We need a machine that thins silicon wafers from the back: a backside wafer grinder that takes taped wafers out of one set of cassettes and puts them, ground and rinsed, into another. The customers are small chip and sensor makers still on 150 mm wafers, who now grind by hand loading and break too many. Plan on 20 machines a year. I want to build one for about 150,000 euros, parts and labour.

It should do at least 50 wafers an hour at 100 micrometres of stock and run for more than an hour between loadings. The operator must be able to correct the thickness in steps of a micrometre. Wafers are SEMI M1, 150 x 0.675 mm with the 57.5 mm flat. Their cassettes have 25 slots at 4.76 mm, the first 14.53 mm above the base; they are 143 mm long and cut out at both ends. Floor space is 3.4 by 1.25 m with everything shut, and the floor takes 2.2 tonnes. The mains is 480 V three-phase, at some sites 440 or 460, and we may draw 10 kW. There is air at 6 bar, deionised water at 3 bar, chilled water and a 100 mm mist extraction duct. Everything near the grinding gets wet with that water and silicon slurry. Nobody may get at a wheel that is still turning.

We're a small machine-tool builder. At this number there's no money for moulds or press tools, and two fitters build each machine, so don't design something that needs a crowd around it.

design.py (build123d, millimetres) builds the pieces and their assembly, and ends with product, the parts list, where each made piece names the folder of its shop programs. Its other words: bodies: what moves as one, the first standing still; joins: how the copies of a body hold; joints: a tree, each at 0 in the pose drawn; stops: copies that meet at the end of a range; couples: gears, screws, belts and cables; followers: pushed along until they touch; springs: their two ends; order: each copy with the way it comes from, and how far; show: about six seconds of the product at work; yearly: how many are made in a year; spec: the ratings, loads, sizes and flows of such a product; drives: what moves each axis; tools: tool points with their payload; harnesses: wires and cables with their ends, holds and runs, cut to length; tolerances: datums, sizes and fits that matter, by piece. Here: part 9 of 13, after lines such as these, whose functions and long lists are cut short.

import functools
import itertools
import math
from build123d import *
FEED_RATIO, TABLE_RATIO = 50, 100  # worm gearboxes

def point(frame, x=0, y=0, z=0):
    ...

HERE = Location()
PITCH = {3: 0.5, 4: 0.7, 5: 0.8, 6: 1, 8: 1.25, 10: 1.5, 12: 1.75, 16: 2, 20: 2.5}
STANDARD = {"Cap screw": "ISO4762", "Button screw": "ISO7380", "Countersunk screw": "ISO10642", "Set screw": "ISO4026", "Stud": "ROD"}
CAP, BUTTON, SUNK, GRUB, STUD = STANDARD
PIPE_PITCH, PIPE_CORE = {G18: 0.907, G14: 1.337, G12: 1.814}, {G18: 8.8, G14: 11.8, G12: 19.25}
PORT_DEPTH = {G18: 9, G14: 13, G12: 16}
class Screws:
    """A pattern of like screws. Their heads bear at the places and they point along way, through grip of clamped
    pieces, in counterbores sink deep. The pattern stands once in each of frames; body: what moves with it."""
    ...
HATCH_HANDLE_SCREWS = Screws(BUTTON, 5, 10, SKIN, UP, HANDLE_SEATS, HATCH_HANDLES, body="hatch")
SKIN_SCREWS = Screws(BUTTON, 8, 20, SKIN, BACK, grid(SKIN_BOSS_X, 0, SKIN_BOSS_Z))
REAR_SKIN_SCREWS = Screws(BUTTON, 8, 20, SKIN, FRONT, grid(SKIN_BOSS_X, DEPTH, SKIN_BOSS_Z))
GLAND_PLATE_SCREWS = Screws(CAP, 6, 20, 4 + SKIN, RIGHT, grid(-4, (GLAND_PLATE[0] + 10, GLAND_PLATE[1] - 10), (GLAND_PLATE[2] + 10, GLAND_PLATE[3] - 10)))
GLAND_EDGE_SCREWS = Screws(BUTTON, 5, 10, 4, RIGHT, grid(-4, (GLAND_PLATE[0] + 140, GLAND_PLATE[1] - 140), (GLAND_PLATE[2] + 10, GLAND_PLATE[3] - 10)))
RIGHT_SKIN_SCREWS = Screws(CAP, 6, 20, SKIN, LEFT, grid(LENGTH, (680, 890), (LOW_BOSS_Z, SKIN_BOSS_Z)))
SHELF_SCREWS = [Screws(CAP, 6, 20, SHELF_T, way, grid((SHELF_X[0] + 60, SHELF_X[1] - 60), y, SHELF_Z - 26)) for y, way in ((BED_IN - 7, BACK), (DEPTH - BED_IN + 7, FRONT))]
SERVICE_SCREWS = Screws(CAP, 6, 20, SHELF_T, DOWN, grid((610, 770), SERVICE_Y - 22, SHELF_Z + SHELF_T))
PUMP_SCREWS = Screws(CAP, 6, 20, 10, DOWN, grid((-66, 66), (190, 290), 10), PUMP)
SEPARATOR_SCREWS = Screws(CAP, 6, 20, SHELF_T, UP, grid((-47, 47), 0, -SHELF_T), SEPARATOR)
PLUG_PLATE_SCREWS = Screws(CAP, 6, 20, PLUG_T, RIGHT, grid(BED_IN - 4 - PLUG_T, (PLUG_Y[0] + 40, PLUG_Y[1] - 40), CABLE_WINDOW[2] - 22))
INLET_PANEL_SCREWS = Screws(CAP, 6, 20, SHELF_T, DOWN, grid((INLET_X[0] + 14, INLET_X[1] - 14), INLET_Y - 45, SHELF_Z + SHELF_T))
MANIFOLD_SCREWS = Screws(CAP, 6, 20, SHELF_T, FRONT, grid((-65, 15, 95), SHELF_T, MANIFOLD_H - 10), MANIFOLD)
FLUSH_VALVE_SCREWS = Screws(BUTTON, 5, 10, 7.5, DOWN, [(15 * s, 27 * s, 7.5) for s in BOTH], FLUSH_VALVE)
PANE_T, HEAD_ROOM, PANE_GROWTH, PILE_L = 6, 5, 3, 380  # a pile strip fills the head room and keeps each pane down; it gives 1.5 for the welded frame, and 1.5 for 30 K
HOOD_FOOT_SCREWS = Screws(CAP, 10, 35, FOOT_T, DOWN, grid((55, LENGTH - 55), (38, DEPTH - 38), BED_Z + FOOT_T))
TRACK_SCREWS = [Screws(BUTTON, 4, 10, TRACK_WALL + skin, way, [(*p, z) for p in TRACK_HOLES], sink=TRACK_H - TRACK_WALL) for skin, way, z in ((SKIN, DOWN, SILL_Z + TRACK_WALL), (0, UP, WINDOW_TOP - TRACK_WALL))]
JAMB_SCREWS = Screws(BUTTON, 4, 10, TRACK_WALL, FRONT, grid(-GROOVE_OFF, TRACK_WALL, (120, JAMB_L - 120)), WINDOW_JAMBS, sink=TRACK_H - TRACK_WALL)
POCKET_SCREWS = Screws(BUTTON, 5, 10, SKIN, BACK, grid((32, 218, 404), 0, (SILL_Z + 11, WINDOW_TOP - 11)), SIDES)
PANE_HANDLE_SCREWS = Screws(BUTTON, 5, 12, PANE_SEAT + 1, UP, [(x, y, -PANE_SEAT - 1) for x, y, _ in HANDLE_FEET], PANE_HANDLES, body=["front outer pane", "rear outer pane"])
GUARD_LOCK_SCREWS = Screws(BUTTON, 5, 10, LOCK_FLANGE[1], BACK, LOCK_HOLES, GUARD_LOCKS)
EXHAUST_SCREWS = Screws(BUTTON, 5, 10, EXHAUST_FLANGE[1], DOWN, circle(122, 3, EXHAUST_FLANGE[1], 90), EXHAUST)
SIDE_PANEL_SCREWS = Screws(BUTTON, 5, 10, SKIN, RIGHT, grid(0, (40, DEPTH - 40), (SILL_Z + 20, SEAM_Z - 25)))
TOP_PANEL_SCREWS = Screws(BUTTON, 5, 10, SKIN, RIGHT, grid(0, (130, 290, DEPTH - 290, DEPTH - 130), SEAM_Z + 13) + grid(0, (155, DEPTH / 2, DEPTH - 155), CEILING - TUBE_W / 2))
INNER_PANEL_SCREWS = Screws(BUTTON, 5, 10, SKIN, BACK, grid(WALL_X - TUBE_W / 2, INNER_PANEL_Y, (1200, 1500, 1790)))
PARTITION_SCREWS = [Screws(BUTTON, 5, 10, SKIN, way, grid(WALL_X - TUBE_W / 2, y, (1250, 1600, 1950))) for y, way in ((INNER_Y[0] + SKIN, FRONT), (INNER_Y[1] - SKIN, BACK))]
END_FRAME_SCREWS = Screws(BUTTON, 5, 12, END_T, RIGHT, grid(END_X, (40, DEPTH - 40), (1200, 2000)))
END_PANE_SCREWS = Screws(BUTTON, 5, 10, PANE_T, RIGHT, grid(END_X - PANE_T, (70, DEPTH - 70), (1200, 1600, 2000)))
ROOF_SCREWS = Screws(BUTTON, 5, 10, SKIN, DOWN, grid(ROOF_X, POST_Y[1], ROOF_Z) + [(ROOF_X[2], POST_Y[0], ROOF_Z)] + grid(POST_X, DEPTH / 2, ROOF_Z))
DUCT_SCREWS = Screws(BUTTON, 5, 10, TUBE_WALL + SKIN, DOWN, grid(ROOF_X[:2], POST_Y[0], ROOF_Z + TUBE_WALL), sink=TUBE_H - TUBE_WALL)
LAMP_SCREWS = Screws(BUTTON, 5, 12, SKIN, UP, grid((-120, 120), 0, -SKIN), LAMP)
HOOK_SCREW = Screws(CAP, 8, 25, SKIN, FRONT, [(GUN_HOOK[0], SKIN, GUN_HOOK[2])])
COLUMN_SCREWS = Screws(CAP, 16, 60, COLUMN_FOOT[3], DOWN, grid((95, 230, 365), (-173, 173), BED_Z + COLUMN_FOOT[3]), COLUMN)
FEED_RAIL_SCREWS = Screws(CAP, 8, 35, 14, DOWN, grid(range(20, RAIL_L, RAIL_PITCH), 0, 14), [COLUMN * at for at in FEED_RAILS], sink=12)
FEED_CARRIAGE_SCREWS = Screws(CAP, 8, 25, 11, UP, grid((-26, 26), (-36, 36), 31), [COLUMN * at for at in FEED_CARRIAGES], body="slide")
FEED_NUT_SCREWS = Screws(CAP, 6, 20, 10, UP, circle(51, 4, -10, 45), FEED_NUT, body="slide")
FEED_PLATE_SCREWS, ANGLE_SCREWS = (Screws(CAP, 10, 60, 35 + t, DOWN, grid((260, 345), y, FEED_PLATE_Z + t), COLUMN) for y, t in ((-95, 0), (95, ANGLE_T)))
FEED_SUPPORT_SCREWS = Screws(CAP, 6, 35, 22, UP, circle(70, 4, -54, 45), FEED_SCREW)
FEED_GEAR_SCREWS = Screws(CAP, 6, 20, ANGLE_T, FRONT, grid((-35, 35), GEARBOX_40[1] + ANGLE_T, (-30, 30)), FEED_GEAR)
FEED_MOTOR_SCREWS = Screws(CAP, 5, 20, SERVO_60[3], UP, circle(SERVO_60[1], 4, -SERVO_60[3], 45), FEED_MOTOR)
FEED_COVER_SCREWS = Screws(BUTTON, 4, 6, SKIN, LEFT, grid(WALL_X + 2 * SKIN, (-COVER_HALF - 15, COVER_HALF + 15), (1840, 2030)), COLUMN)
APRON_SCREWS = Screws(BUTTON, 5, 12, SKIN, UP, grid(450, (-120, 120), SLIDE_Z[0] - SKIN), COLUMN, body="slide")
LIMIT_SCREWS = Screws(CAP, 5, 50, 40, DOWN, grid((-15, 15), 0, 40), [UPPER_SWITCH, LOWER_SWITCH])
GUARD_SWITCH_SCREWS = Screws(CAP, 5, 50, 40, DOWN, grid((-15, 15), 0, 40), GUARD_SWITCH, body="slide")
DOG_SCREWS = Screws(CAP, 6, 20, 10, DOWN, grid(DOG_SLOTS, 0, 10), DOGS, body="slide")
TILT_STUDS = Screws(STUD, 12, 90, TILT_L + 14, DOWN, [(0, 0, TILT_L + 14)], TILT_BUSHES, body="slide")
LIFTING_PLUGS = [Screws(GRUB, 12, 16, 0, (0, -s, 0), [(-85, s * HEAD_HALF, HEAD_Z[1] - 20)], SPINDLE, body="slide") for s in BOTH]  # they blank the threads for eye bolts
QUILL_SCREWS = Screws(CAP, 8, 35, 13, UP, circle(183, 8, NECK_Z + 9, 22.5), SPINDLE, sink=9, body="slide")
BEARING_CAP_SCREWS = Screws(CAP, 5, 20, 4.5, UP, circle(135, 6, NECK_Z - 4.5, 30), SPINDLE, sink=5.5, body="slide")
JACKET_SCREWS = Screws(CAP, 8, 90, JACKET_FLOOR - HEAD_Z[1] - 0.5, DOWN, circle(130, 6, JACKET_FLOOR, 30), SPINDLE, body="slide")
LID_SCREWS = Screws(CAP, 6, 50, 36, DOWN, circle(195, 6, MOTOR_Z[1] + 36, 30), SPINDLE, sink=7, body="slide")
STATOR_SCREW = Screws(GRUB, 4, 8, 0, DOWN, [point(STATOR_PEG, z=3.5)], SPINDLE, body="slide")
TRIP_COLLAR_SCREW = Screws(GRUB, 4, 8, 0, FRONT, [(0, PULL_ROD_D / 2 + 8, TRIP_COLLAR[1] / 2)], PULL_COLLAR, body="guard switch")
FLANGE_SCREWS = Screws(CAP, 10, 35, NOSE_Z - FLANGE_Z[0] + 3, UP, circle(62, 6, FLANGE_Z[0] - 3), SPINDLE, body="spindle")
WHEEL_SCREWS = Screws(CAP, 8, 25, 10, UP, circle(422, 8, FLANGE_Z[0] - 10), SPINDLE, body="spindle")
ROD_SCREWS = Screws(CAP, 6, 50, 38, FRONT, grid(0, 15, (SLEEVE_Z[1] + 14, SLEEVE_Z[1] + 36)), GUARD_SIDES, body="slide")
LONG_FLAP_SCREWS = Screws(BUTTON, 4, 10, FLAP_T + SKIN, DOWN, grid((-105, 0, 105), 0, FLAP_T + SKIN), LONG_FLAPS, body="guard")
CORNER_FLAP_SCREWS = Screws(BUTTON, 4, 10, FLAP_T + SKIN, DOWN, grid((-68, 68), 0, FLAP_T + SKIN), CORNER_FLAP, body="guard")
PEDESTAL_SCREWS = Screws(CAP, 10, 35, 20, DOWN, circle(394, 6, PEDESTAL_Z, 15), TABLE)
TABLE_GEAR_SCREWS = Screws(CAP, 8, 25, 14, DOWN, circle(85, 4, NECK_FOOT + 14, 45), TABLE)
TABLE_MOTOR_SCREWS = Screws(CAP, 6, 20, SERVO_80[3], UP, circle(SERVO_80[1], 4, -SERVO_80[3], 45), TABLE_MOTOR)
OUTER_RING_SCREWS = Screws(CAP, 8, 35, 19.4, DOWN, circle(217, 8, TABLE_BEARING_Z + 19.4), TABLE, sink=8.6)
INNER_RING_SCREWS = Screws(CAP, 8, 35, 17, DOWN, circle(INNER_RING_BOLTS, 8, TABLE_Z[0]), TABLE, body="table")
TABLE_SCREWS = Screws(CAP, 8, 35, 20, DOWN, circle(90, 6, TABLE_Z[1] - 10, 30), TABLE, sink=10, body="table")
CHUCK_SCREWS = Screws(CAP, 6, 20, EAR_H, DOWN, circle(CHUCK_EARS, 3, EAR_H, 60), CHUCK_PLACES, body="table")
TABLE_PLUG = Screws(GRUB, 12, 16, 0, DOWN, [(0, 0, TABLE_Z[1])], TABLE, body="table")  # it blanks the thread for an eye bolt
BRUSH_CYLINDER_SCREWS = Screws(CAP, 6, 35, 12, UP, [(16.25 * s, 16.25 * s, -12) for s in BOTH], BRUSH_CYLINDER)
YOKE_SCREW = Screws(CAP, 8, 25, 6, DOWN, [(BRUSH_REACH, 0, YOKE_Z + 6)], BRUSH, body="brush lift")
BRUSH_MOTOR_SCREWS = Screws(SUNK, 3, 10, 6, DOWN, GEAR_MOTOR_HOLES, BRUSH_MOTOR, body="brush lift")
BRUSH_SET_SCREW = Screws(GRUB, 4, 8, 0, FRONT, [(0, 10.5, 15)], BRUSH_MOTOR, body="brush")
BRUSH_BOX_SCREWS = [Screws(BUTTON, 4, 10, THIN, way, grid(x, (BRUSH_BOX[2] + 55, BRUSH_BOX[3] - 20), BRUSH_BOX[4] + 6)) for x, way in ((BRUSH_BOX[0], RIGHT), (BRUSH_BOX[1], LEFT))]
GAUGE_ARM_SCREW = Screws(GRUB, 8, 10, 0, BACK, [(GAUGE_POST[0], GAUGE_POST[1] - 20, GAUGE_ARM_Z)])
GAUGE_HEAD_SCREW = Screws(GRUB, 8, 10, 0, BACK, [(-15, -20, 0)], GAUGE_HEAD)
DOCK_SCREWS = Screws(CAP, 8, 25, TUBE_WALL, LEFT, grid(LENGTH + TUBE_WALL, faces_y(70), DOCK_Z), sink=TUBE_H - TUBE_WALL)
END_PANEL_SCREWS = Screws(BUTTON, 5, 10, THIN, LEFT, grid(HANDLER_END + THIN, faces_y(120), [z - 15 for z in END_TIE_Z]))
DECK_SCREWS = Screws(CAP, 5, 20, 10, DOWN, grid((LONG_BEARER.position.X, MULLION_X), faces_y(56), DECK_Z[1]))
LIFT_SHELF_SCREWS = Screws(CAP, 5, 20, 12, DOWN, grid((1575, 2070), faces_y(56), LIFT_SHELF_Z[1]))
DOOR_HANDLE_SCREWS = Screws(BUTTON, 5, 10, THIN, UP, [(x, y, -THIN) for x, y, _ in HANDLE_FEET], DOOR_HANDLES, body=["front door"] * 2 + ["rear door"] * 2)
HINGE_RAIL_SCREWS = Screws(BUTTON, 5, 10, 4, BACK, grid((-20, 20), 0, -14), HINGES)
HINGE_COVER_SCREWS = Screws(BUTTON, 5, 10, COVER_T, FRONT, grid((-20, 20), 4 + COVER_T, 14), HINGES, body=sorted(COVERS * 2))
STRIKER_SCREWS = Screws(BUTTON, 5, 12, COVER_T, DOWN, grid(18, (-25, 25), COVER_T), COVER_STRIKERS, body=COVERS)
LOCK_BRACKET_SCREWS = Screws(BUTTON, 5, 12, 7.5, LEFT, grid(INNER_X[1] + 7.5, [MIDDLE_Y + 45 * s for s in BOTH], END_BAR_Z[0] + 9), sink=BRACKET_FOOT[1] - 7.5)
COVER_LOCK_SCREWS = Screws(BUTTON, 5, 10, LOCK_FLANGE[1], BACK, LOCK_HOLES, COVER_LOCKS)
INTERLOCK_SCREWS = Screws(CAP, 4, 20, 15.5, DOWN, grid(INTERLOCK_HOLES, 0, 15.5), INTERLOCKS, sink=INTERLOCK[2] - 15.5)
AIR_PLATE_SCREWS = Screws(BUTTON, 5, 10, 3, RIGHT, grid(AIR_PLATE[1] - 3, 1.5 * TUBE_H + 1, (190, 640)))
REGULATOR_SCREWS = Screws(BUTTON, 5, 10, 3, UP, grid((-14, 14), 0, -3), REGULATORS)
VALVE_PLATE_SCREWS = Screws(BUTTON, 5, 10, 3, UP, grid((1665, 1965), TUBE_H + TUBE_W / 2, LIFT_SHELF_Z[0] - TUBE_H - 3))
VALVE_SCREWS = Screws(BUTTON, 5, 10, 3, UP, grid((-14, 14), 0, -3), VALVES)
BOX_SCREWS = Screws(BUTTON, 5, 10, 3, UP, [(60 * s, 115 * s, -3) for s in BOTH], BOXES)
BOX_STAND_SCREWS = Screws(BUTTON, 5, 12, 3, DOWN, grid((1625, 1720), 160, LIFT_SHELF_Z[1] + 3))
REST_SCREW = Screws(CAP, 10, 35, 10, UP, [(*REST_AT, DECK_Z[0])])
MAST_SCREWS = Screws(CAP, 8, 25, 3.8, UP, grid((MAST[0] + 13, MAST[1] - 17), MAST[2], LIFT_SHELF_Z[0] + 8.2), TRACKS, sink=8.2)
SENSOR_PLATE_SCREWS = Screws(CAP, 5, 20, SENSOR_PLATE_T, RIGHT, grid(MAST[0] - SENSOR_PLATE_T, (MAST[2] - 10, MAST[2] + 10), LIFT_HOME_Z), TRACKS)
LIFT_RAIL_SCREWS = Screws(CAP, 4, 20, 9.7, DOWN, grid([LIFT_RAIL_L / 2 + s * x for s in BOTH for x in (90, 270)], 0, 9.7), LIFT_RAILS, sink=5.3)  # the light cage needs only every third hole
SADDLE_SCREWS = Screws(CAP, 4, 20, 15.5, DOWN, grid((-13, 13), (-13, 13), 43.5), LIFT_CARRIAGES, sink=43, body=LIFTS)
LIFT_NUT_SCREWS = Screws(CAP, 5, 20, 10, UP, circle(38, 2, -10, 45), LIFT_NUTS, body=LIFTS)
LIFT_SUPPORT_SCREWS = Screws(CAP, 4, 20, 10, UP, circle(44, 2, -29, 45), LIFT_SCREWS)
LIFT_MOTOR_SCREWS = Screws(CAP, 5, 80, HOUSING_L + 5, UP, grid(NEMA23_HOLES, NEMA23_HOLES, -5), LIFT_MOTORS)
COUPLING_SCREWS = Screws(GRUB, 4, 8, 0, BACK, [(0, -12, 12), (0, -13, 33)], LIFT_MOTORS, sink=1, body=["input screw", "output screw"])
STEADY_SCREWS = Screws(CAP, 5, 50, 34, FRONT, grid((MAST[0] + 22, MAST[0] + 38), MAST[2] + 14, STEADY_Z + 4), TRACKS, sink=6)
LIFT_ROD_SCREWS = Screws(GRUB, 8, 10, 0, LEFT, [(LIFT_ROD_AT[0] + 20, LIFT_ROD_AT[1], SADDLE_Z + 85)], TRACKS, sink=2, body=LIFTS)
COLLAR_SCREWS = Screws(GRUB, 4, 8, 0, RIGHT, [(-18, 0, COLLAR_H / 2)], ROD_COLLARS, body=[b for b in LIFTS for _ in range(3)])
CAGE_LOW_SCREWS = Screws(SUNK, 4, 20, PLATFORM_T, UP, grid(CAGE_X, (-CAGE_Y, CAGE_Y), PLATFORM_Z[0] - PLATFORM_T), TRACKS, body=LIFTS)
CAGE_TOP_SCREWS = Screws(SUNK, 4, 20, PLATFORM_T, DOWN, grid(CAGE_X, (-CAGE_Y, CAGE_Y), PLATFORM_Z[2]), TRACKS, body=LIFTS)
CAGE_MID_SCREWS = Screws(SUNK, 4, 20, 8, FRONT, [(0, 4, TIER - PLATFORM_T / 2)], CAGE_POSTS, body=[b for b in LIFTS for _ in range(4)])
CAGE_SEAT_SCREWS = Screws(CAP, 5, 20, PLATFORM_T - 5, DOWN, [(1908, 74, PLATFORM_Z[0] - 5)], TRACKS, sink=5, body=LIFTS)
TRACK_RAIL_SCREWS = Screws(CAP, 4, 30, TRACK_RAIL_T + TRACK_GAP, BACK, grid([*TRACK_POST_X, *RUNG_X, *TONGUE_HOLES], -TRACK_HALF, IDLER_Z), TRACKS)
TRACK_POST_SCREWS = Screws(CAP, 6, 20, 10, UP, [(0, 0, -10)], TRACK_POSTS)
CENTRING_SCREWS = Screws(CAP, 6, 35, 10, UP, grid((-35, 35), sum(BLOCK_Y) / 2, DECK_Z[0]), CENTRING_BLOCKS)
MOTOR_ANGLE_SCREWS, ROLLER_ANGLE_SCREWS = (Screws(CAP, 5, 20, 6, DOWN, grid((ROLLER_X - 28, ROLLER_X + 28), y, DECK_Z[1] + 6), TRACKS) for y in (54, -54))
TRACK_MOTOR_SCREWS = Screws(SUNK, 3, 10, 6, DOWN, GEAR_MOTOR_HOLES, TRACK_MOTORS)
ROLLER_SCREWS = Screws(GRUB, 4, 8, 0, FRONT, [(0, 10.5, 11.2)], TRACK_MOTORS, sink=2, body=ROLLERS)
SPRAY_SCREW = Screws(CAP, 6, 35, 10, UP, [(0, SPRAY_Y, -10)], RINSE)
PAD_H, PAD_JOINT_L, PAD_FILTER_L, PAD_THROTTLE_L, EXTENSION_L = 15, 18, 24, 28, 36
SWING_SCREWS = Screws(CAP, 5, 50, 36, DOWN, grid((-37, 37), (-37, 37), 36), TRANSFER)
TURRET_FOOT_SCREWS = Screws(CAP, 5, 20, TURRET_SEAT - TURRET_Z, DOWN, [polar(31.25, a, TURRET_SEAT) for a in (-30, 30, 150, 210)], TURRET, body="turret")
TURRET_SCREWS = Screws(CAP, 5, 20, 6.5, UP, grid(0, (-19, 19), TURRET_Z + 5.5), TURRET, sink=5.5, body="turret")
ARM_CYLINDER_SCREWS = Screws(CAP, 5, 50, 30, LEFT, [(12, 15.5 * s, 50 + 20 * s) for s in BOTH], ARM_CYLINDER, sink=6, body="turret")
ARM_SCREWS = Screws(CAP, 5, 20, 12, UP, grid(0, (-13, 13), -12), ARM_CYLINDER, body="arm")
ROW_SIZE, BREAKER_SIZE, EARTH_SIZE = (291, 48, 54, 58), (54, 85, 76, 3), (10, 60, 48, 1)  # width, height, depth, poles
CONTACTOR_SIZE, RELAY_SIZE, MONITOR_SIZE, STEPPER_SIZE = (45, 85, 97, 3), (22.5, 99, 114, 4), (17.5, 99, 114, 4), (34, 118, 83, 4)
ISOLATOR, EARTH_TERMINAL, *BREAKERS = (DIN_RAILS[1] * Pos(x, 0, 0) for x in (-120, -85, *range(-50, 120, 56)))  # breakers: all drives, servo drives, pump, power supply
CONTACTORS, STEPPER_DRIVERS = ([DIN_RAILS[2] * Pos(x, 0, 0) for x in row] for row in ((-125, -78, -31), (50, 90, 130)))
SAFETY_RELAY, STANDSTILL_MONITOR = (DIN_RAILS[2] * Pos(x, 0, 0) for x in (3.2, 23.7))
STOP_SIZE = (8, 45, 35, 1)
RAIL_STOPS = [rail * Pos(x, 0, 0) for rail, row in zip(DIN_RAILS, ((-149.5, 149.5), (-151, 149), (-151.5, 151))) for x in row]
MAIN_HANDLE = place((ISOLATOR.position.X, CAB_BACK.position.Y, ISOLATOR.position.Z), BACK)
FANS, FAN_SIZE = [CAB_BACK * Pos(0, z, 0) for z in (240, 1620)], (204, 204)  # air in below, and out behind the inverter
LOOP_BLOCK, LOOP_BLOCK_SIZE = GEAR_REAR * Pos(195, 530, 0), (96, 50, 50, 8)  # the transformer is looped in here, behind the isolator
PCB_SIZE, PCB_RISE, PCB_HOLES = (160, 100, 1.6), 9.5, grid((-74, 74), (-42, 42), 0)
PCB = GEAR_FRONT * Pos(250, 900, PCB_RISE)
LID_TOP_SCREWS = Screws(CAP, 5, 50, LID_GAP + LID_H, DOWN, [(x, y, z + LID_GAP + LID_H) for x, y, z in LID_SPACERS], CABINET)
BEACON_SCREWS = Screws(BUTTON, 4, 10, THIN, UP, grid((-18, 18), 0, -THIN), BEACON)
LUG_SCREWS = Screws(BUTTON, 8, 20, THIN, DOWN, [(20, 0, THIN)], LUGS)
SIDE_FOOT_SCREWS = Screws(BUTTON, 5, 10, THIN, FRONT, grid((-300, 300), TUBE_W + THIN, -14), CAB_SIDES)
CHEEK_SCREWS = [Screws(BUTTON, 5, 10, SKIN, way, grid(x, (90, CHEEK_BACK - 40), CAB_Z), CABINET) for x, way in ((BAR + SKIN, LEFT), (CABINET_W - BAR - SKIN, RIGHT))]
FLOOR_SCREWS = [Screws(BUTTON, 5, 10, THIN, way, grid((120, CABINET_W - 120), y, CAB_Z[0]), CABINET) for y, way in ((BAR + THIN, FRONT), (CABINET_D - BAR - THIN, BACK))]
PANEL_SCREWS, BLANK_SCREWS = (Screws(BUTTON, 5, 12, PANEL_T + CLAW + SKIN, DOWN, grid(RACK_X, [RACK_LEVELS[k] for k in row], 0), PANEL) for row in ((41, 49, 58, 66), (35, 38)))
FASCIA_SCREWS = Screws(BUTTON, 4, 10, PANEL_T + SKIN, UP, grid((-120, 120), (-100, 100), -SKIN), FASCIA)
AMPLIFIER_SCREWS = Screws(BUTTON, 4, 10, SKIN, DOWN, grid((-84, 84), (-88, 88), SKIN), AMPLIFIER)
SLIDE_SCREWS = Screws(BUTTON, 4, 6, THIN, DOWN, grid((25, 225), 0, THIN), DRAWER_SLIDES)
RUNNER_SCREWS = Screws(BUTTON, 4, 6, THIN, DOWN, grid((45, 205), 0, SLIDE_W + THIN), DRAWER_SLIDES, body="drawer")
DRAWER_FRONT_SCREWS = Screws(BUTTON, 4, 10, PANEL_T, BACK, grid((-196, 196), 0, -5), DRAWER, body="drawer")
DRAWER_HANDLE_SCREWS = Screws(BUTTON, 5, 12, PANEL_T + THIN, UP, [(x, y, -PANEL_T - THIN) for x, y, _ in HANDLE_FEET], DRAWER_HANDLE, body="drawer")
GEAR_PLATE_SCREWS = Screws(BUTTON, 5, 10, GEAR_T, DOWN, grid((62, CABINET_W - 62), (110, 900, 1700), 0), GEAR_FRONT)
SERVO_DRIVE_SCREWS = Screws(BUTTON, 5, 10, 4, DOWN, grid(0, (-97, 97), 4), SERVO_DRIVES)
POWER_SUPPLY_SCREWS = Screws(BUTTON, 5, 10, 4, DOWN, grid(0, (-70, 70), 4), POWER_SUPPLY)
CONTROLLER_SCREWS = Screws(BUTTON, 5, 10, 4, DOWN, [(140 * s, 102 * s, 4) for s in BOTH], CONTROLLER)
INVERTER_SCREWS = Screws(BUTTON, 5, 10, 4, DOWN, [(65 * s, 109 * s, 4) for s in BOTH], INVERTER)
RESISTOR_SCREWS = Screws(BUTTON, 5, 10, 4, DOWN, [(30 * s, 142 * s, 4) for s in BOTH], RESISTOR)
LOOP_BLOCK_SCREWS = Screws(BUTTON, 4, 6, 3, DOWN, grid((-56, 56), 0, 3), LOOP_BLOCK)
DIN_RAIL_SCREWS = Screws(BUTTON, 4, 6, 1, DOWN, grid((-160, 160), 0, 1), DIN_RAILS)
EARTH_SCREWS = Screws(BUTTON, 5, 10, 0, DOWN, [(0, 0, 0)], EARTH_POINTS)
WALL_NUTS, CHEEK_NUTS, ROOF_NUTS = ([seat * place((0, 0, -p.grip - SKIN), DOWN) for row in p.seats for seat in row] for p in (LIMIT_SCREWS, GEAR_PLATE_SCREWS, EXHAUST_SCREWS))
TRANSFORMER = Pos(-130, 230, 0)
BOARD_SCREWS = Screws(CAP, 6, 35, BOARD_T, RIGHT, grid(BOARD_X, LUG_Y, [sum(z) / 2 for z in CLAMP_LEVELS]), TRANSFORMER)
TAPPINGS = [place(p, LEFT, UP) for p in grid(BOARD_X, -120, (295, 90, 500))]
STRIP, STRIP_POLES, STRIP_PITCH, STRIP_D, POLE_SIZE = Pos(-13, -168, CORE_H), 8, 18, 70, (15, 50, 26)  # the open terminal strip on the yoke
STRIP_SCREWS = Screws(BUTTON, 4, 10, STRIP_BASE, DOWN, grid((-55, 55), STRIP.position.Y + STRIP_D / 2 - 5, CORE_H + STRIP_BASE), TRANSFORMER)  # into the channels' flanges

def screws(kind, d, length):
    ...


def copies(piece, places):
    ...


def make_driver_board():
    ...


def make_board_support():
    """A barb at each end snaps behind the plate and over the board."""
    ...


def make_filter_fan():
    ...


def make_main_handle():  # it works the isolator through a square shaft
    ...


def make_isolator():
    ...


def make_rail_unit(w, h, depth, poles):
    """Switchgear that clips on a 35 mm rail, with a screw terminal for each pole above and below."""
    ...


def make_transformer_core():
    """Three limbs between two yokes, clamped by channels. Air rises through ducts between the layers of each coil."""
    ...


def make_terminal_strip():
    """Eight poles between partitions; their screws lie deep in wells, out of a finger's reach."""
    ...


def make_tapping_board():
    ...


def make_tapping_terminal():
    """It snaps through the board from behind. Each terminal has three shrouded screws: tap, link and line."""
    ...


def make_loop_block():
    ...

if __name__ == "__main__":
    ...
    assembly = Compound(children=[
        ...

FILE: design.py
        ISOLATOR * make_isolator(),  # Isolator-1
        MAIN_HANDLE * make_main_handle(),  # Main handle-1
        EARTH_TERMINAL * make_rail_unit(*EARTH_SIZE),  # Earth terminal-1
        *copies(make_rail_unit(*BREAKER_SIZE), BREAKERS),  # Circuit breaker
        *copies(make_rail_unit(*CONTACTOR_SIZE), CONTACTORS),  # Contactor
        SAFETY_RELAY * make_rail_unit(*RELAY_SIZE),  # Safety relay-1
        STANDSTILL_MONITOR * make_rail_unit(*MONITOR_SIZE),  # Standstill monitor-1
        *copies(make_rail_unit(*STOP_SIZE), RAIL_STOPS),  # End stop
        *copies(make_rail_unit(*STEPPER_SIZE), STEPPER_DRIVERS),  # Stepper driver
        PCB * make_driver_board(),  # Driver board-1
        *copies(make_board_support(), [PCB * Pos(p) for p in PCB_HOLES]),  # Board support
        *copies(make_filter_fan(), FANS),  # Filter fan

        TRANSFORMER * make_transformer_core(),  # Transformer core-1
        TRANSFORMER * STRIP * make_terminal_strip(),  # Terminal strip-1
        TRANSFORMER * make_tapping_board(),  # Tapping board-1
        *copies(make_tapping_terminal(), [TRANSFORMER * at for at in TAPPINGS]),  # Tapping terminal
        LOOP_BLOCK * make_loop_block(),  # Loop block-1

        *screws(CAP, 4, 20),  # Cap screw M4x20
        *screws(CAP, 4, 30),  # Cap screw M4x30
        *screws(CAP, 5, 20),  # Cap screw M5x20
        *screws(CAP, 5, 50),  # Cap screw M5x50
        *screws(CAP, 5, 80),  # Cap screw M5x80
        *screws(CAP, 6, 20),  # Cap screw M6x20
        *screws(CAP, 6, 35),  # Cap screw M6x35
        *screws(CAP, 6, 50),  # Cap screw M6x50
        *screws(CAP, 8, 25),  # Cap screw M8x25
        *screws(CAP, 8, 35),  # Cap screw M8x35
        *screws(CAP, 8, 90),  # Cap screw M8x90
        *screws(CAP, 10, 35),  # Cap screw M10x35
        *screws(CAP, 10, 60),  # Cap screw M10x60
        *screws(CAP, 16, 60),  # Cap screw M16x60
        *screws(BUTTON, 4, 6),  # Button screw M4x6
        *screws(BUTTON, 4, 10),  # Button screw M4x10
        *screws(BUTTON, 5, 10),  # Button screw M5x10
        *screws(BUTTON, 5, 12),  # Button screw M5x12
        *screws(BUTTON, 8, 20),  # Button screw M8x20
        *screws(SUNK, 3, 10),  # Countersunk screw M3x10
        *screws(SUNK, 4, 20),  # Countersunk screw M4x20
        *screws(GRUB, 4, 8),  # Set screw M4x8
        *screws(GRUB, 8, 10),  # Set screw M8x10
        *screws(GRUB, 12, 16),  # Set screw M12x16
        *screws(STUD, 12, 90),  # Stud M12x90
    ])


# ================================================================ pieces
CREAM, ORANGE, PANEL_GREY, HARD_ANODISED = "#efe4c6 paint", "#f26a12 paint", "#c4c0bc paint", "#5a4c40 anodised aluminium"
IRON, STEEL, SHEET, STAINLESS, ALUMINIUM, ACETAL = "cast iron", "mild steel S235", "steel DC01", "stainless steel 304", "aluminium 6061-T6", "acetal (POM)"
BEARING_STEEL, BLACK, GREY = "bearing steel 100Cr6", "black plastic", "light grey plastic"


def made(material, finish, *names):
    return {name: {"folder": name.lower().replace(" ", "_"), "material": material, "finish": finish} for name in names}


def bought(what, material, finish, grams):
    """A unit as sold; grams: the mass of each of its pieces."""
    return {name: {"bought": what, "material": material, "finish": finish, "grams": g} for name, g in grams.items()}


def thread(male, d, pitch, length, places, at=HERE):
    """Threads that run along -z from each place; at: where their piece stands."""
    return [{"male": male, "d": d, "pitch": pitch, "from": point(at.inverse() * p), "to": point(at.inverse() * p, z=-length)} for p in places]


def tapped(pattern, at, row=0):
    """A bought unit's tapped holes for one row of a pattern."""
    return thread(False, pattern.d, PITCH[pattern.d], pattern.length - pattern.grip + PITCH[pattern.d], [seat * Pos(0, 0, -pattern.grip) for seat in pattern.seats[row]], at)


def pipe_threads(d, places, at=HERE):
    return thread(False, d, PIPE_PITCH[d], PORT_DEPTH[d], places, at)


def up(z):
    return [Pos(0, 0, z)]


PIECES = {
    **made(IRON, CREAM, "Bed", "Column", "Slide", "Head", "Pedestal", "Feed bracket"),
    **made(SHEET, CREAM, "Front skin", "Rear skin", "Left skin", "Right skin", "Hatch", "Pump shelf", "Roof", "Partition", "Front pocket cover", "Rear pocket cover",
           "Side panel", "Top panel", "Inner panel", "Feed cover", "Brush cover", "Brush cover lid", "End panel", "Front handler door", "Rear handler door", "Valve plate", "Box stand",
           "Cabinet left side", "Cabinet right side", "Cabinet back", "Cabinet floor", "Cabinet lid", "Left rack cheek", "Right rack cheek", "Cabinet door", "Door stiffener", "Drawer box", "Cable tray"),
    **made(STEEL, CREAM, "Gland plate", "Locating pin", "Lock keeper", "Hood foot", "Hood post", "Hood mid post", "Sill rail", "Top rail", "Hood tie", "Riser",
           "Handler post", "Handler rail", "End tie", "Mullion", "Long bearer", "Short bearer", "Ledge", "Brace", "Foot plate", "Wide tab", "Small tab",
           "Rest post", "Rest post end", "Cover rest", "Cabinet post", "Cabinet tie", "Cabinet waist", "Rack header", "Cabinet rail", "Panel lug"),
    **made(STEEL, ORANGE, "Guard wall", "Guard top", "Guard sleeve"),
    **made(SHEET, PANEL_GREY, "Service plate", "Air plate"),
    **made(STEEL, "#a8a494 paint", "Roof duct"),
    **made(STAINLESS, "black paint", "Way apron"),
    **made(STEEL, "blackened steel", "Trip dog"),
    **made(STEEL, "zinc steel", "Torque arm", "Port bar", "Gland bar", "Plug plate"),
    **made("spring steel", "steel", "Preload spring"),
    **made("galvanised steel DX51D", "zinc steel", "Mounting plate"),
    **made(STAINLESS, "stainless steel", "Tray", "Tray collar", "Drain pipe", "Tilt bush", "Bearing cap", "Motor ring", "Motor lid", "Guard rod", "Long flap strip", "Corner flap strip",
           "Brush post", "Brush spindle", "Gauge post", "Gauge arm", "Lift rod", "Rinse tray", "Spray bar", "Suction stem",
           "Inlet panel", "Manifold", "Water spreader", "Distributor spring", "Pad spring", "Trip collar"),
    **made("stainless steel 420", "ground steel", "Spindle housing", "Spindle shaft", "Wheel flange", "Table", "Chuck"),
    **made("alloy steel 42CrMo4", "ground steel", "Table shaft"),

    **made("steel C45", "blackened steel", "Feed stop"),
    **made(ALUMINIUM, "#2e3a36 paint", "Motor jacket"),
    **made(ALUMINIUM, "#c8161e paint", "Wheel body"),
    **made(ALUMINIUM, PANEL_GREY, "Turret", "Spray block"),
    **made(ALUMINIUM, "aluminium", "End frame", "Rod bracket", "Brush plate", "Brush yoke", "Deck", "Lift shelf", "Lift mast", "Lift saddle", "Screw steady", "Coupling housing", "Low platform", "Middle platform", "Top platform",
           "Cage post", "Track post", "Track tongue", "Motor angle", "Roller angle", "Turret foot", "Transfer arm", "Lid spacer"),
    **made(ALUMINIUM, "aluminium", "Lock bracket", "Sensor plate"),
    **made(ALUMINIUM, HARD_ANODISED, "Front track rail", "Rear track rail"),
    **made(STAINLESS, "stainless steel", "Splash skirt", "Rinse hood"),
    **made("aluminium 6063-T6", "aluminium", "Window track", "Window jamb", "Pane stile"),
    **made("aluminium 5052-H32", PANEL_GREY, "Blank panel", "Control panel", "Drawer front"),
    **made("aluminium 5052-H32", "#4a4442 paint", "Fascia"),
    **made("aluminium 5052-H32", "#23305e paint", "Name plate"),
    **made("aluminium 5052-H32", "black paint", "Number plate", "Rating plate"),
    **made(ALUMINIUM, "#8c8478 paint", "Bezel"),
    **made(ACETAL, "white plastic", "Gun hook", "Distributor", "Cassette guide", "Wafer stop", "Drive roller", "Idler pulley"),
    **made(ACETAL, BLACK, "Suction pad"),
    **made(ACETAL, "#e8dcbc plastic", "Centring block"),
    **made("PVC", "grey plastic", "Pane stop"),
    **made("PC", "clear", "Outer pane", "Inner pane", "End pane"),
    **made("PC", "#5a4020 clear", "Hinge plate", "Front smoked cover", "Rear smoked cover"),  # acrylic would craze at the hinges
    **made("rubber NBR", "black rubber", "Long flap", "Corner flap"),
    **made("phenolic laminate", "#5a2a22 plastic", "Tapping board"),
    **made("FR4", "green plastic", "Driver board"),

    **bought("machine mount 120, M16 x 100, 1000 kg", "steel", "zinc steel", {"Machine mount": 1900}),
    **bought("conduit gland M25 x 1.5 for corrugated conduit 28", "PA6", BLACK, {"Conduit gland": 24}),
    **bought("cable gland M20 x 1.5 for cable 14", "PA6", BLACK, {"Cable gland": 12}),
    **bought("bow handle 96, round 10, M5", "steel", "chrome", {"Bow handle": 85}),
    **bought("quarter-turn cam lock 19, grip 20", "zinc", "chrome", {"Lock barrel": 22, "Lock cam": 35}),
    **bought("panel nut M19 x 1", "steel", "zinc steel", {"Barrel nut": 4}),
    **bought("bulkhead elbow M12 x 1, push-in 8 to a tail for hose 13 x 8", "stainless steel 316", "stainless steel", {"Hose elbow": 100}),
    **bought("water hose 13 x 8, 965 long", "TPU", "#9a8868 plastic", {"Gun hose": 100}),
    **bought("deionised water spray gun, 6 bar", "PVDF", "#20242e plastic", {"Rinse gun": 90}),
    **bought("liquid-ring vacuum pump 25 m3/h with motor 400 V 750 W", IRON, "#30343a paint", {"Vacuum pump": 19000}),
    **bought("vacuum water separator G1/2, 1.5 l, with check valve", "PP", "#46506a plastic", {"Water separator": 1800}),
    **bought("terminal box 165 x 280 x 90 with 32 three-level terminals and 13 cable entries", "PC", "#efe4c6 plastic", {"Terminal box": 1400, "Terminal box lid": 200}),
    **bought("machine tube lamp 24 V 12 W, IP67", "PC", "white plastic", {"Lamp": 600}),
    **bought("flanged duct spigot 100 x 45", STAINLESS, "stainless steel", {"Exhaust spigot": 250}),
    **bought(f"self-adhesive pile strip {PANE_T} x {HEAD_ROOM} for sliding windows, {PILE_L} long", "felt", "grey plastic", {"Pile strip": 3}),
    **bought("snap-in recessed pull 104 x 68", "ABS", GREY, {"Recessed pull": 30}),
    **bought("profile rail 30 x 600 with two flanged carriages", BEARING_STEEL, "ground steel", {"Feed rail": 2700, "Feed carriage": 1100}),
    **bought("ball screw and nut 25 x 5, ground, thread 320 long, 16.9 kN", BEARING_STEEL, "ground steel", {"Feed ball screw": 1500, "Feed ball nut": 400}),
    **bought("fixed screw support bearing FK20", "steel", "blackened steel", {"Feed support": 1000, "Feed support rings": 220}),
    **bought("precision lock nut M12 x 1, 22 x 8", "steel", "blackened steel", {"Lock nut M12": 15}),
    **bought("precision lock nut M20 x 1, 32 x 10", STAINLESS, "stainless steel", {"Lock nut M20": 35}),
    **bought("precision lock nut M60 x 2, 80 x 16", "steel", "blackened steel", {"Lock nut M60": 260}),
    **bought("precision lock nut M70 x 2, 92 x 18", "steel", "blackened steel", {"Lock nut M70": 375}),
    **bought("parallel key DIN 6885 A 6 x 6 x 50", "steel C45", "steel", {"Feed key": 14}),
    **bought("parallel key DIN 6885 A 8 x 7 x 63", "steel C45", "steel", {"Shaft key": 27}),
    **bought(f"worm gearbox size 40, {FEED_RATIO}:1, hollow shaft 18", "aluminium A380", "#4a6a8a paint", {"Feed gearbox case": 1400, "Feed gearbox output": 650, "Feed gearbox input": 250}),
    **bought(f"precision servo worm gearbox size 50, {TABLE_RATIO}:1, ground duplex worm, backlash set under 1 arcmin, hollow shaft 25, 55 N m", "aluminium A380", "#4a6a8a paint", {"Table gearbox case": 2100, "Table gearbox output": 950, "Table gearbox input": 450}),
    **bought("servo motor 60, 400 W, 1.27 N m, 3000 rpm, with encoder and 24 V brake", "steel", "black paint", {"Feed motor case": 1400, "Feed motor shaft": 300}),
    **bought("servo motor 80, 750 W, 2.39 N m, 3000 rpm, with encoder", "steel", "black paint", {"Table motor case": 2100, "Table motor shaft": 550}),
    **bought("way wiper strip 25 x 4", "rubber NBR", "black rubber", {"Slide wiper": 60}),
    **bought("edge seal with two lips for sheet of 2, 603 long", "rubber NBR", "black rubber", {"Way seal": 35}),
    **bought("bulkhead grease nipple M12 x 1 with a socket for tube 4", STAINLESS, "stainless steel", {"Grease nipple": 22}),
    **bought("precision plunger limit switch 24 V, positive opening at 1 of 6 travel, IP67", "zinc", "#4c4a42 paint", {"Limit switch": 220, "Limit plunger": 20}),
    **bought("pull-rod limit switch 24 V with a rod of 4, spring return, closes at 1.5 of 6 travel, IP67", "zinc", "#4c4a42 paint", {"Guard switch": 220, "Guard switch stem": 50}),
    **bought("porous alumina disc 135.8 x 6, 40% open pores of 40 um", "ceramic Al2O3", "#8a7868 plastic", {"Porous plate": 200}),
    **bought("push-in fitting G1/8 for hose 8", "PBT-GF30", "#1e3cb4 plastic", {"Push-in fitting": 12}),
    **bought("push-in fitting G1/2 for hose 16", "PBT-GF30", "#1e3cb4 plastic", {"Large fitting": 30}),
    **bought("push-in Y fitting G1/8 for two hoses 8", "PBT-GF30", "#1e3cb4 plastic", {"Y fitting": 20}),
    **bought("RFID coded angle striker for the guard lock", STAINLESS, "stainless steel", {"Cover striker": 160}),
    **bought("optical level switch M12 x 1 with seal, 24 V, IP67", "PSU", "dark grey plastic", {"Level switch": 15}),
    **bought("slotted lock nut DIN 70852, M24 x 1.5", STAINLESS, "stainless steel", {"Lock nut M24": 33}),
    **bought("sealing plug for a hole of 25 and a hose of 8", "rubber EPDM", "black rubber", {"Hose plug": 8}),
    **bought("in-line vacuum switch G1/8 to G1/4 for air and water, with a restrictor of 1, -1 to 6 bar, 24 V", "PVDF", "dark grey plastic", {"Wafer switch": 45}),
    **bought("direct-acting solenoid valve 3/2 for water and vacuum, push-in ports 8, 24 V 6 W", "PVDF", "dark grey plastic", {"Flush valve": 260}),
    **bought("finger-safe snap-in block of three link terminals with a common line bar, 690 V 32 A", "PA6", GREY, {"Tapping terminal": 170}),
    **bought("finger-safe terminal block, 8 poles of 10 mm2, 690 V", "PA6", GREY, {"Loop block": 260}),
    **bought("push-in bulkhead union M14 x 1 for hose 8", "PBT-GF30", "#1e3cb4 plastic", {"Bulkhead union": 18}),
    **bought("screw-in solenoid valve 2/2, M16 x 1, bore 5, 24 V 6 W", STAINLESS, BLACK, {"Cartridge valve": 195}),
    **bought("solenoid air valve 5/2, G1/8 nipple, push-in outlets 4, 24 V 2 W", ALUMINIUM, BLACK, {"Brush valve": 90}),
    **bought("push-in elbow G1/4 for hose 4", "PBT-GF30", "#1e3cb4 plastic", {"Elbow fitting": 14}),
    **bought("push-in elbow G1/4 for hose 8", "PBT-GF30", "#1e3cb4 plastic", {"Large elbow": 18}),
    **bought("push-in twin elbow G1/4 for two hoses 8", "PBT-GF30", "#1e3cb4 plastic", {"Twin elbow": 28}),
    **bought("adhesive cable tie mount 19 x 19", "PA6", BLACK, {"Tie mount": 1}),
    **bought("bulkhead feed-through for M23 plugs, 6 poles, coded, 630 V 28 A, thread M25 x 1.5", "zinc", "chrome", {"Feed-through": 95}),
    **bought("in-line flow switch G1/8, 2 to 12 l/min, 24 V", "PVDF", "dark grey plastic", {"Flow switch": 45}),
    **bought("in-line air filter with fixed regulator G1/8, 1 bar", ALUMINIUM, "aluminium", {"Seal air filter": 60}),
    **bought("vacuum switch G1/8, 24 V", STAINLESS, "stainless steel", {"Vacuum switch": 60}),
    **bought("spiral drain hose 50 x 42, 730 long", "TPU", "grey plastic", {"Drain hose": 480}),
    **bought("worm-drive hose clip 40 to 60", STAINLESS, "stainless steel", {"Hose clip": 24}),
    **bought("single-ear hose clip 13.3", STAINLESS, "stainless steel", {"Ear clip": 2}),
    **bought("bonded sealing washer 31 x 39 x 2, with an NBR lip", STAINLESS, "stainless steel", {"Post washer": 6}),
    **bought("coded magnetic safety switch 88 x 25 x 13, 24 V, two channels, IP67, with a second M8 socket for the next switch or an end plug", "PA6-GF30", "dark grey plastic", {"Interlock switch": 45}),
    **bought("coded magnetic actuator 88 x 25 x 13", "PA6-GF30", "dark grey plastic", {"Interlock actuator": 50}),
    **bought("solenoid guard lock, 500 N, sprung shut, 24 V 5 W to release, RFID coded, two channels, IP67, with a second M12 socket for the next lock or an end plug", "PA6-GF30", "dark grey plastic", {"Guard lock": 340, "Guard bolt": 30}),
    **bought("RFID coded striker 32 x 26 x 6 for the guard lock, slotted", STAINLESS, "stainless steel", {"Pane striker": 28}),
    **bought("push-in rubber grommet 9, for a hole of 14 in sheet of 2", "rubber EPDM", "black rubber", {"Grommet": 1}),
    **bought("gland lock nut M20 x 1.5", "PA6", BLACK, {"Cable gland nut": 2}),
    **bought("angular contact bearing 7014, 70 x 110 x 20, 15 deg, P4", BEARING_STEEL, "ground steel", {"Lower bearing outer ring": 274, "Lower bearing inner ring": 336}),
    **bought("angular contact bearing 7012, 60 x 95 x 18, 15 deg, P4", BEARING_STEEL, "ground steel", {"Upper bearing outer ring": 185, "Upper bearing inner ring": 230}),
    **bought("frameless synchronous motor 400 V 5.5 kW, 20 N m at 2560 rpm, with cooling sleeve, keyed rotor and thermistor", "steel", "steel", {"Spindle stator": 14000, "Spindle rotor": 4900}),
    **bought("rotor-mounted rotary union for water, M16 x 1.5 with gasket, leak-off holes, 10 bar, 3500 rpm", STAINLESS, "stainless steel", {"Union housing": 330, "Union rotor": 110}),
    **bought("V-ring seal VA 25", "rubber NBR", "black rubber", {"V-ring": 2}),
    **bought("resin-bond diamond rim 458 x 5 x 5 with 24 segments, grit 600", "resin", "dark grey plastic", {"Diamond rim": 70}),
    **bought("tommy screw M8 x 18", "steel", "#e03c14 plastic", {"Tommy screw": 25}),
    **bought("crossed roller bearing 115 x 240 x 28, bolted", BEARING_STEEL, "ground steel", {"Table bearing outer ring": 3700, "Table bearing inner ring": 3100}),
    **bought("silicon wafer 150, SEMI M1", "silicon", "dark grey plastic", {"Wafer": 27}),
    **bought("inductive sensor M12 x 1, 24 V, IP67", STAINLESS, "stainless steel", {"Home sensor": 35}),
    **bought("diffuse optical sensor M12 x 1 with background suppression, range 70, 24 V, IP67", STAINLESS, "stainless steel", {"Wafer sensor": 35}),
    **bought("tank outlet M20 x 1.5 with seal, for hose 12", "PP", "white plastic", {"Tray outlet": 6}),
    **bought("panel nut M12 x 1", STAINLESS, "stainless steel", {"Panel nut": 4}),
    **bought("lock nut KM6, M30 x 1.5", STAINLESS, "stainless steel", {"Lock nut M30": 43}),
    **bought("plain bush 16 x 22 x 30", "sintered bronze", "bronze", {"Guide bush": 38}),
    **bought("plain bush 5 x 8 x 16", "sintered bronze", "bronze", {"Track bush": 3}),
    **bought("rubber-bonded flexible connector G1/8 for suction pads", STAINLESS, "stainless steel", {"Pad joint": 25}),
    **bought("in-line vacuum filter G1/8, 50 um", "PP", "#1e64a0 plastic", {"Pad filter": 10}),
    **bought("one-way needle throttle G1/8 with lock nut, for vacuum and air", "brass CW617N", "brass", {"Pad throttle": 70}),
    **bought("collared pipe extension G1/8 x 36, plated", "brass CW617N", "chrome", {"Pad extension": 48}),
    **bought("compact air cylinder 32, stroke 25, non-rotating rod, with push-in throttles and reed switches on an M8 socket", ALUMINIUM, "aluminium", {"Brush cylinder": 310, "Brush piston": 90}),
    **bought("spur gear motor 37, 24 V 6 W, 100 rpm, 0.35 N m", "steel", "zinc steel", {"Gear motor case": 190, "Gear motor shaft": 10}),
    **bought("disc brush 140, nylon, M10", "PA6", "white plastic", {"Brush": 180}),
    **bought("two-probe in-process thickness gauge head, 24 V, fingers of 1 N and 6 travel with solenoid lift", STAINLESS, "stainless steel", {"Gauge head": 550, "Gauge finger": 30}),
    **bought("jointed coolant nozzle, M12, tip 1.5", ACETAL, "#1e3cb4 plastic", {"Coolant nozzle": 85}),
    **bought("levelling foot 50, M12 x 60", "steel", "zinc steel", {"Levelling foot": 200}),
    **bought("pot magnet 20 x 18.5", "steel", "zinc steel", {"Door magnet": 42}),
    **bought("friction torque hinge 60, 7 N m, with stop", "zinc", "aluminium", {"Hinge fixed leaf": 45, "Hinge moving leaf": 45}),
    **bought("filter regulator G1/4 with gauge, 10 bar", "zinc", "#24303e paint", {"Filter regulator": 600}),
    **bought("pressure regulator G1/4 for air and deionised water, non-relieving, with gauge, 10 bar", ACETAL, "#24303e plastic", {"Pressure regulator": 450}),
    **bought("solenoid valve 2/2 G1/4 with strainer, 24 V 8 W", STAINLESS, BLACK, {"Solenoid valve": 740}),
    **bought("solenoid air valve 3/2 G1/4 with strainer and exhaust silencer, 24 V 8 W", STAINLESS, BLACK, {"Air valve": 750}),
    **bought("profile rail 15 x 600 with one carriage", BEARING_STEEL, "ground steel", {"Lift rail": 870, "Lift carriage": 180}),
    **bought("ball screw and nut 16 x 20, thread 585 long, 5.4 kN", BEARING_STEEL, "steel", {"Lift ball screw": 900, "Lift ball nut": 190}),
    **bought("fixed screw support bearing FK12", "steel", "blackened steel", {"Lift support": 200, "Lift support rings": 60}),
    **bought("sealed ball bearing 6000-2RS, 10 x 26 x 8", BEARING_STEEL, "ground steel", {"Steady bearing outer ring": 14, "Steady bearing inner ring": 5}),
    **bought("bellows coupling 25 x 32, bores 8 and 10, 4 N m", ALUMINIUM, "aluminium", {"Coupling": 35}),
    **bought("slim set collar 20 x 32 x 8, tapped M4", "steel", "blackened steel", {"Rod collar": 29}),
    **bought("plunger microswitch with a bush M8 x 1, 24 V", "PBT-GF30", GREY, {"Cassette switch": 6}),
    **bought("stepper motor NEMA 23, 24 V 2.8 A, 0.6 N m, with brake", "steel", "black paint", {"Lift motor case": 950, "Lift motor shaft": 200}),
    **bought("endless round belt 3 x 1395, polyurethane", "TPU", "#8a6a34 rubber", {"Belt": 12}),  # stretched by 8% to its path of 1506, it pulls with 13 N
    **bought("hollow rotary actuator 90 with stepper motor, 24 V, 18:1, 9 N m, and home sensor", ALUMINIUM, "black paint", {"Swing table case": 1900, "Swing table flange": 500}),
    **bought("guided air cylinder 20, stroke 30, with push-in throttles, piloted check valve and reed switches on an M8 socket", ALUMINIUM, "#4e565c paint", {"Arm cylinder": 480, "Arm piston": 330}),
    **bought("signal beacon 24 V 5 W", "PC", "#c8161e plastic", {"Beacon": 150}),
    **bought("shoulder screw 6 x 5, M5", "steel", "blackened steel", {"Shoulder screw": 4}),
    **bought("cage nut M5 for a square hole of 9.5", "spring steel", "zinc steel", {"Cage nut": 4}),
    **bought("nylon washer 6.2 x 12 x 3", "PA6", "white plastic", {"Nylon washer": 0.3}),
    **bought("status annunciator 130 x 58, 24 V 3 W", "ABS", "#5c6670 plastic", {"Status display": 160}),
    **bought("LED display 130 x 58, 24 V 3 W", "ABS", "#48201e plastic", {"Thickness display": 160}),
    **bought("keypad 4 x 4, 24 V", "ABS", "#a09868 plastic", {"Keypad": 110}),
    **bought("key switch 24 V", "ABS", "dark grey plastic", {"Key switch": 50}),
    **{f"{name} button": {"bought": f"lit push button 27 x 24, 24 V, {name.lower()}", "material": "PC", "finish": f"{name.lower()} plastic", "grams": 18} for name in ("White", "Black", "Yellow", "Blue", "Green", "Red")},
    **bought("hour meter 48 x 24, 24 V", "ABS", BLACK, {"Hour meter": 45}),
    **bought("pilot lamp 48 x 24, 24 V 1 W", "PC", "#8c1820 plastic", {"Fault lamp": 30}),
    **bought("ten-turn potentiometer 10 k with dial", "ABS", BLACK, {"Speed knob": 50}),
    **bought("thumbwheel preset counter 120 x 60, 24 V", "ABS", "#4a4a50 plastic", {"Preset counter": 300}),
    **bought("emergency stop button 22, head 40, two contacts, 24 V", "PA6", "yellow plastic", {"Stop button body": 45, "Stop button head": 20}),
    **bought("panel nut M22 x 1", "PA6", BLACK, {"Stop button nut": 2}),
    **bought("gauge amplifier with meter, 24 V 10 W", ALUMINIUM, BLACK, {"Amplifier case": 2400, "Meter frame": 60, "Meter dial": 40, "Amplifier knob": 5}),
    **bought("snap-in drawer lock 18 with its key", "zinc", "chrome", {"Drawer lock": 45}),
    **bought("ball bearing slide 45 x 250, travel 200", "steel", "zinc steel", {"Slide channel": 190, "Slide runner": 130}),
    **bought("servo drive 400 V 750 W with safe torque off", "PC-ABS", "#d8dccc plastic", {"Servo drive": 1900}),
    **bought("power supply 400 V to 24 V 20 A, four outputs with limits of 2 to 5 A", ALUMINIUM, "aluminium", {"Power supply": 1500}),
    **bought("programmable controller 24 V, 64 inputs and 48 outputs", "PC-ABS", "#3a3628 plastic", {"Controller": 3200}),
    **bought("frequency inverter 400 V 5.5 kW with heat sink, fan, brake chopper and safe stop 1 (it brakes, then cuts the torque)", "PC-ABS", "dark grey plastic", {"Inverter": 3600}),
    **bought("braking resistor 75 ohm in an aluminium case, 40 kJ a stop, with thermal fuse", ALUMINIUM, "aluminium", {"Braking resistor": 2100}),
    **bought("slotted wiring duct 60 x 80 with two snap rivets", "PVC", "grey plastic", {"Wire duct": 160, "Duct cover": 70}),
    **bought("DIN rail 35 x 7.5, EN 60715", "steel", "zinc steel", {"DIN rail": 120}),
    **bought("row of 58 DIN rail terminals 2.5 mm2", "PA6", "#c8501e plastic", {"Terminal row": 480}),
    **bought("screw-down end stop 8 for terminal rows", "PA6", "grey plastic", {"End stop": 9}),
    **bought("DIN rail isolator 690 V 32 A, three poles and earth", "PA6", GREY, {"Isolator": 220}),
    **bought("door-coupling rotary handle 66, lockable, with square shaft 6", "PA6", "red plastic", {"Main handle": 230}),
    **bought("DIN rail earth terminal 10 mm2", "PA6", "green plastic", {"Earth terminal": 30}),
    **bought("snap-in board support 9.5, for holes 4 and 4.8", "PA6", "white plastic", {"Board support": 0.6}),
    **bought("snap-in filter fan 204, 24 V 8 W, 100 m3/h", "ABS", GREY, {"Filter fan": 700}),
    **bought("DIN rail circuit breaker 400 V, three poles, curve K: 16 A for all drives, 6 A for the servo drives, 2 A for the pump, 6 A for the power supply", "PA6", GREY, {"Circuit breaker": 360}),
    **bought("DIN rail contactor 400 V 11 kW, coil 24 V", "PA6", "grey plastic", {"Contactor": 480}),
    **bought("DIN rail safety relay 24 V, two channels", "PA6", "yellow plastic", {"Safety relay": 190}),
    **bought("DIN rail standstill monitor 24 V, two channels, reads the motor's own voltage", "PA6", "yellow plastic", {"Standstill monitor": 190}),
    **bought("DIN rail stepper driver 24 V 4 A, with safe torque off and stall detection", ALUMINIUM, "black paint", {"Stepper driver": 280}),
    **bought("three-phase autotransformer 440, 460 or 480 to 400 V, 12 kVA, resin-sealed coils with tap leads, finger-safe terminal strip, core earthed at its terminals",
             "electrical steel M400-50A", "#38502e paint", {"Transformer core": 67900, "Terminal strip": 400}),

    "Face seal": {"bought": "ORING 24x2"},
    "Sleeve seal": {"bought": "ORING 175x3"},
    "Port seal": {"bought": "ORING 6x1.5"},
    "Pane washer": {"bought": "NYLON M5"},
    "Clinch nut M5": {"bought": "CLINCH M5"},
    "Drive pin": {"bought": "ISO2338 8x24", "finish": "stainless steel"},
    "Dowel pin": {"bought": "ISO2338 10x40"},
    "Distributor pin": {"bought": "ISO2338 10x70", "finish": "stainless steel"},
    "Idler axle": {"bought": "ISO2338 5x32"},
    "Nut M12": {"bought": "ISO4032 M12", "finish": "stainless steel"},
    "Nut M16": {"bought": "ISO4032 M16"},
    **{p.piece: {"bought": f"{STANDARD[p.kind]} M{p.d}x{p.length}", "finish": "stainless steel"} for p in Screws.patterns},
}
PIECES["Wafer"]["prop"] = True
PIECES["Terminal strip"] |= {"material": "PA6", "finish": "#d8bc84 plastic"}
PIECES["Hose clip"]["flexible"] = PIECES["Ear clip"]["flexible"] = True
for piece, finish in {"Stop button head": "red plastic", "Amplifier case": PANEL_GREY, "Meter dial": "white plastic", "Guard switch stem": "stainless steel", "Guard bolt": "stainless steel"}.items():
    PIECES[piece]["finish"] = finish

PAD_FITTINGS = {"Pad extension": EXTENSION_L, "Pad throttle": PAD_THROTTLE_L, "Pad filter": PAD_FILTER_L, "Pad joint": PAD_JOINT_L}
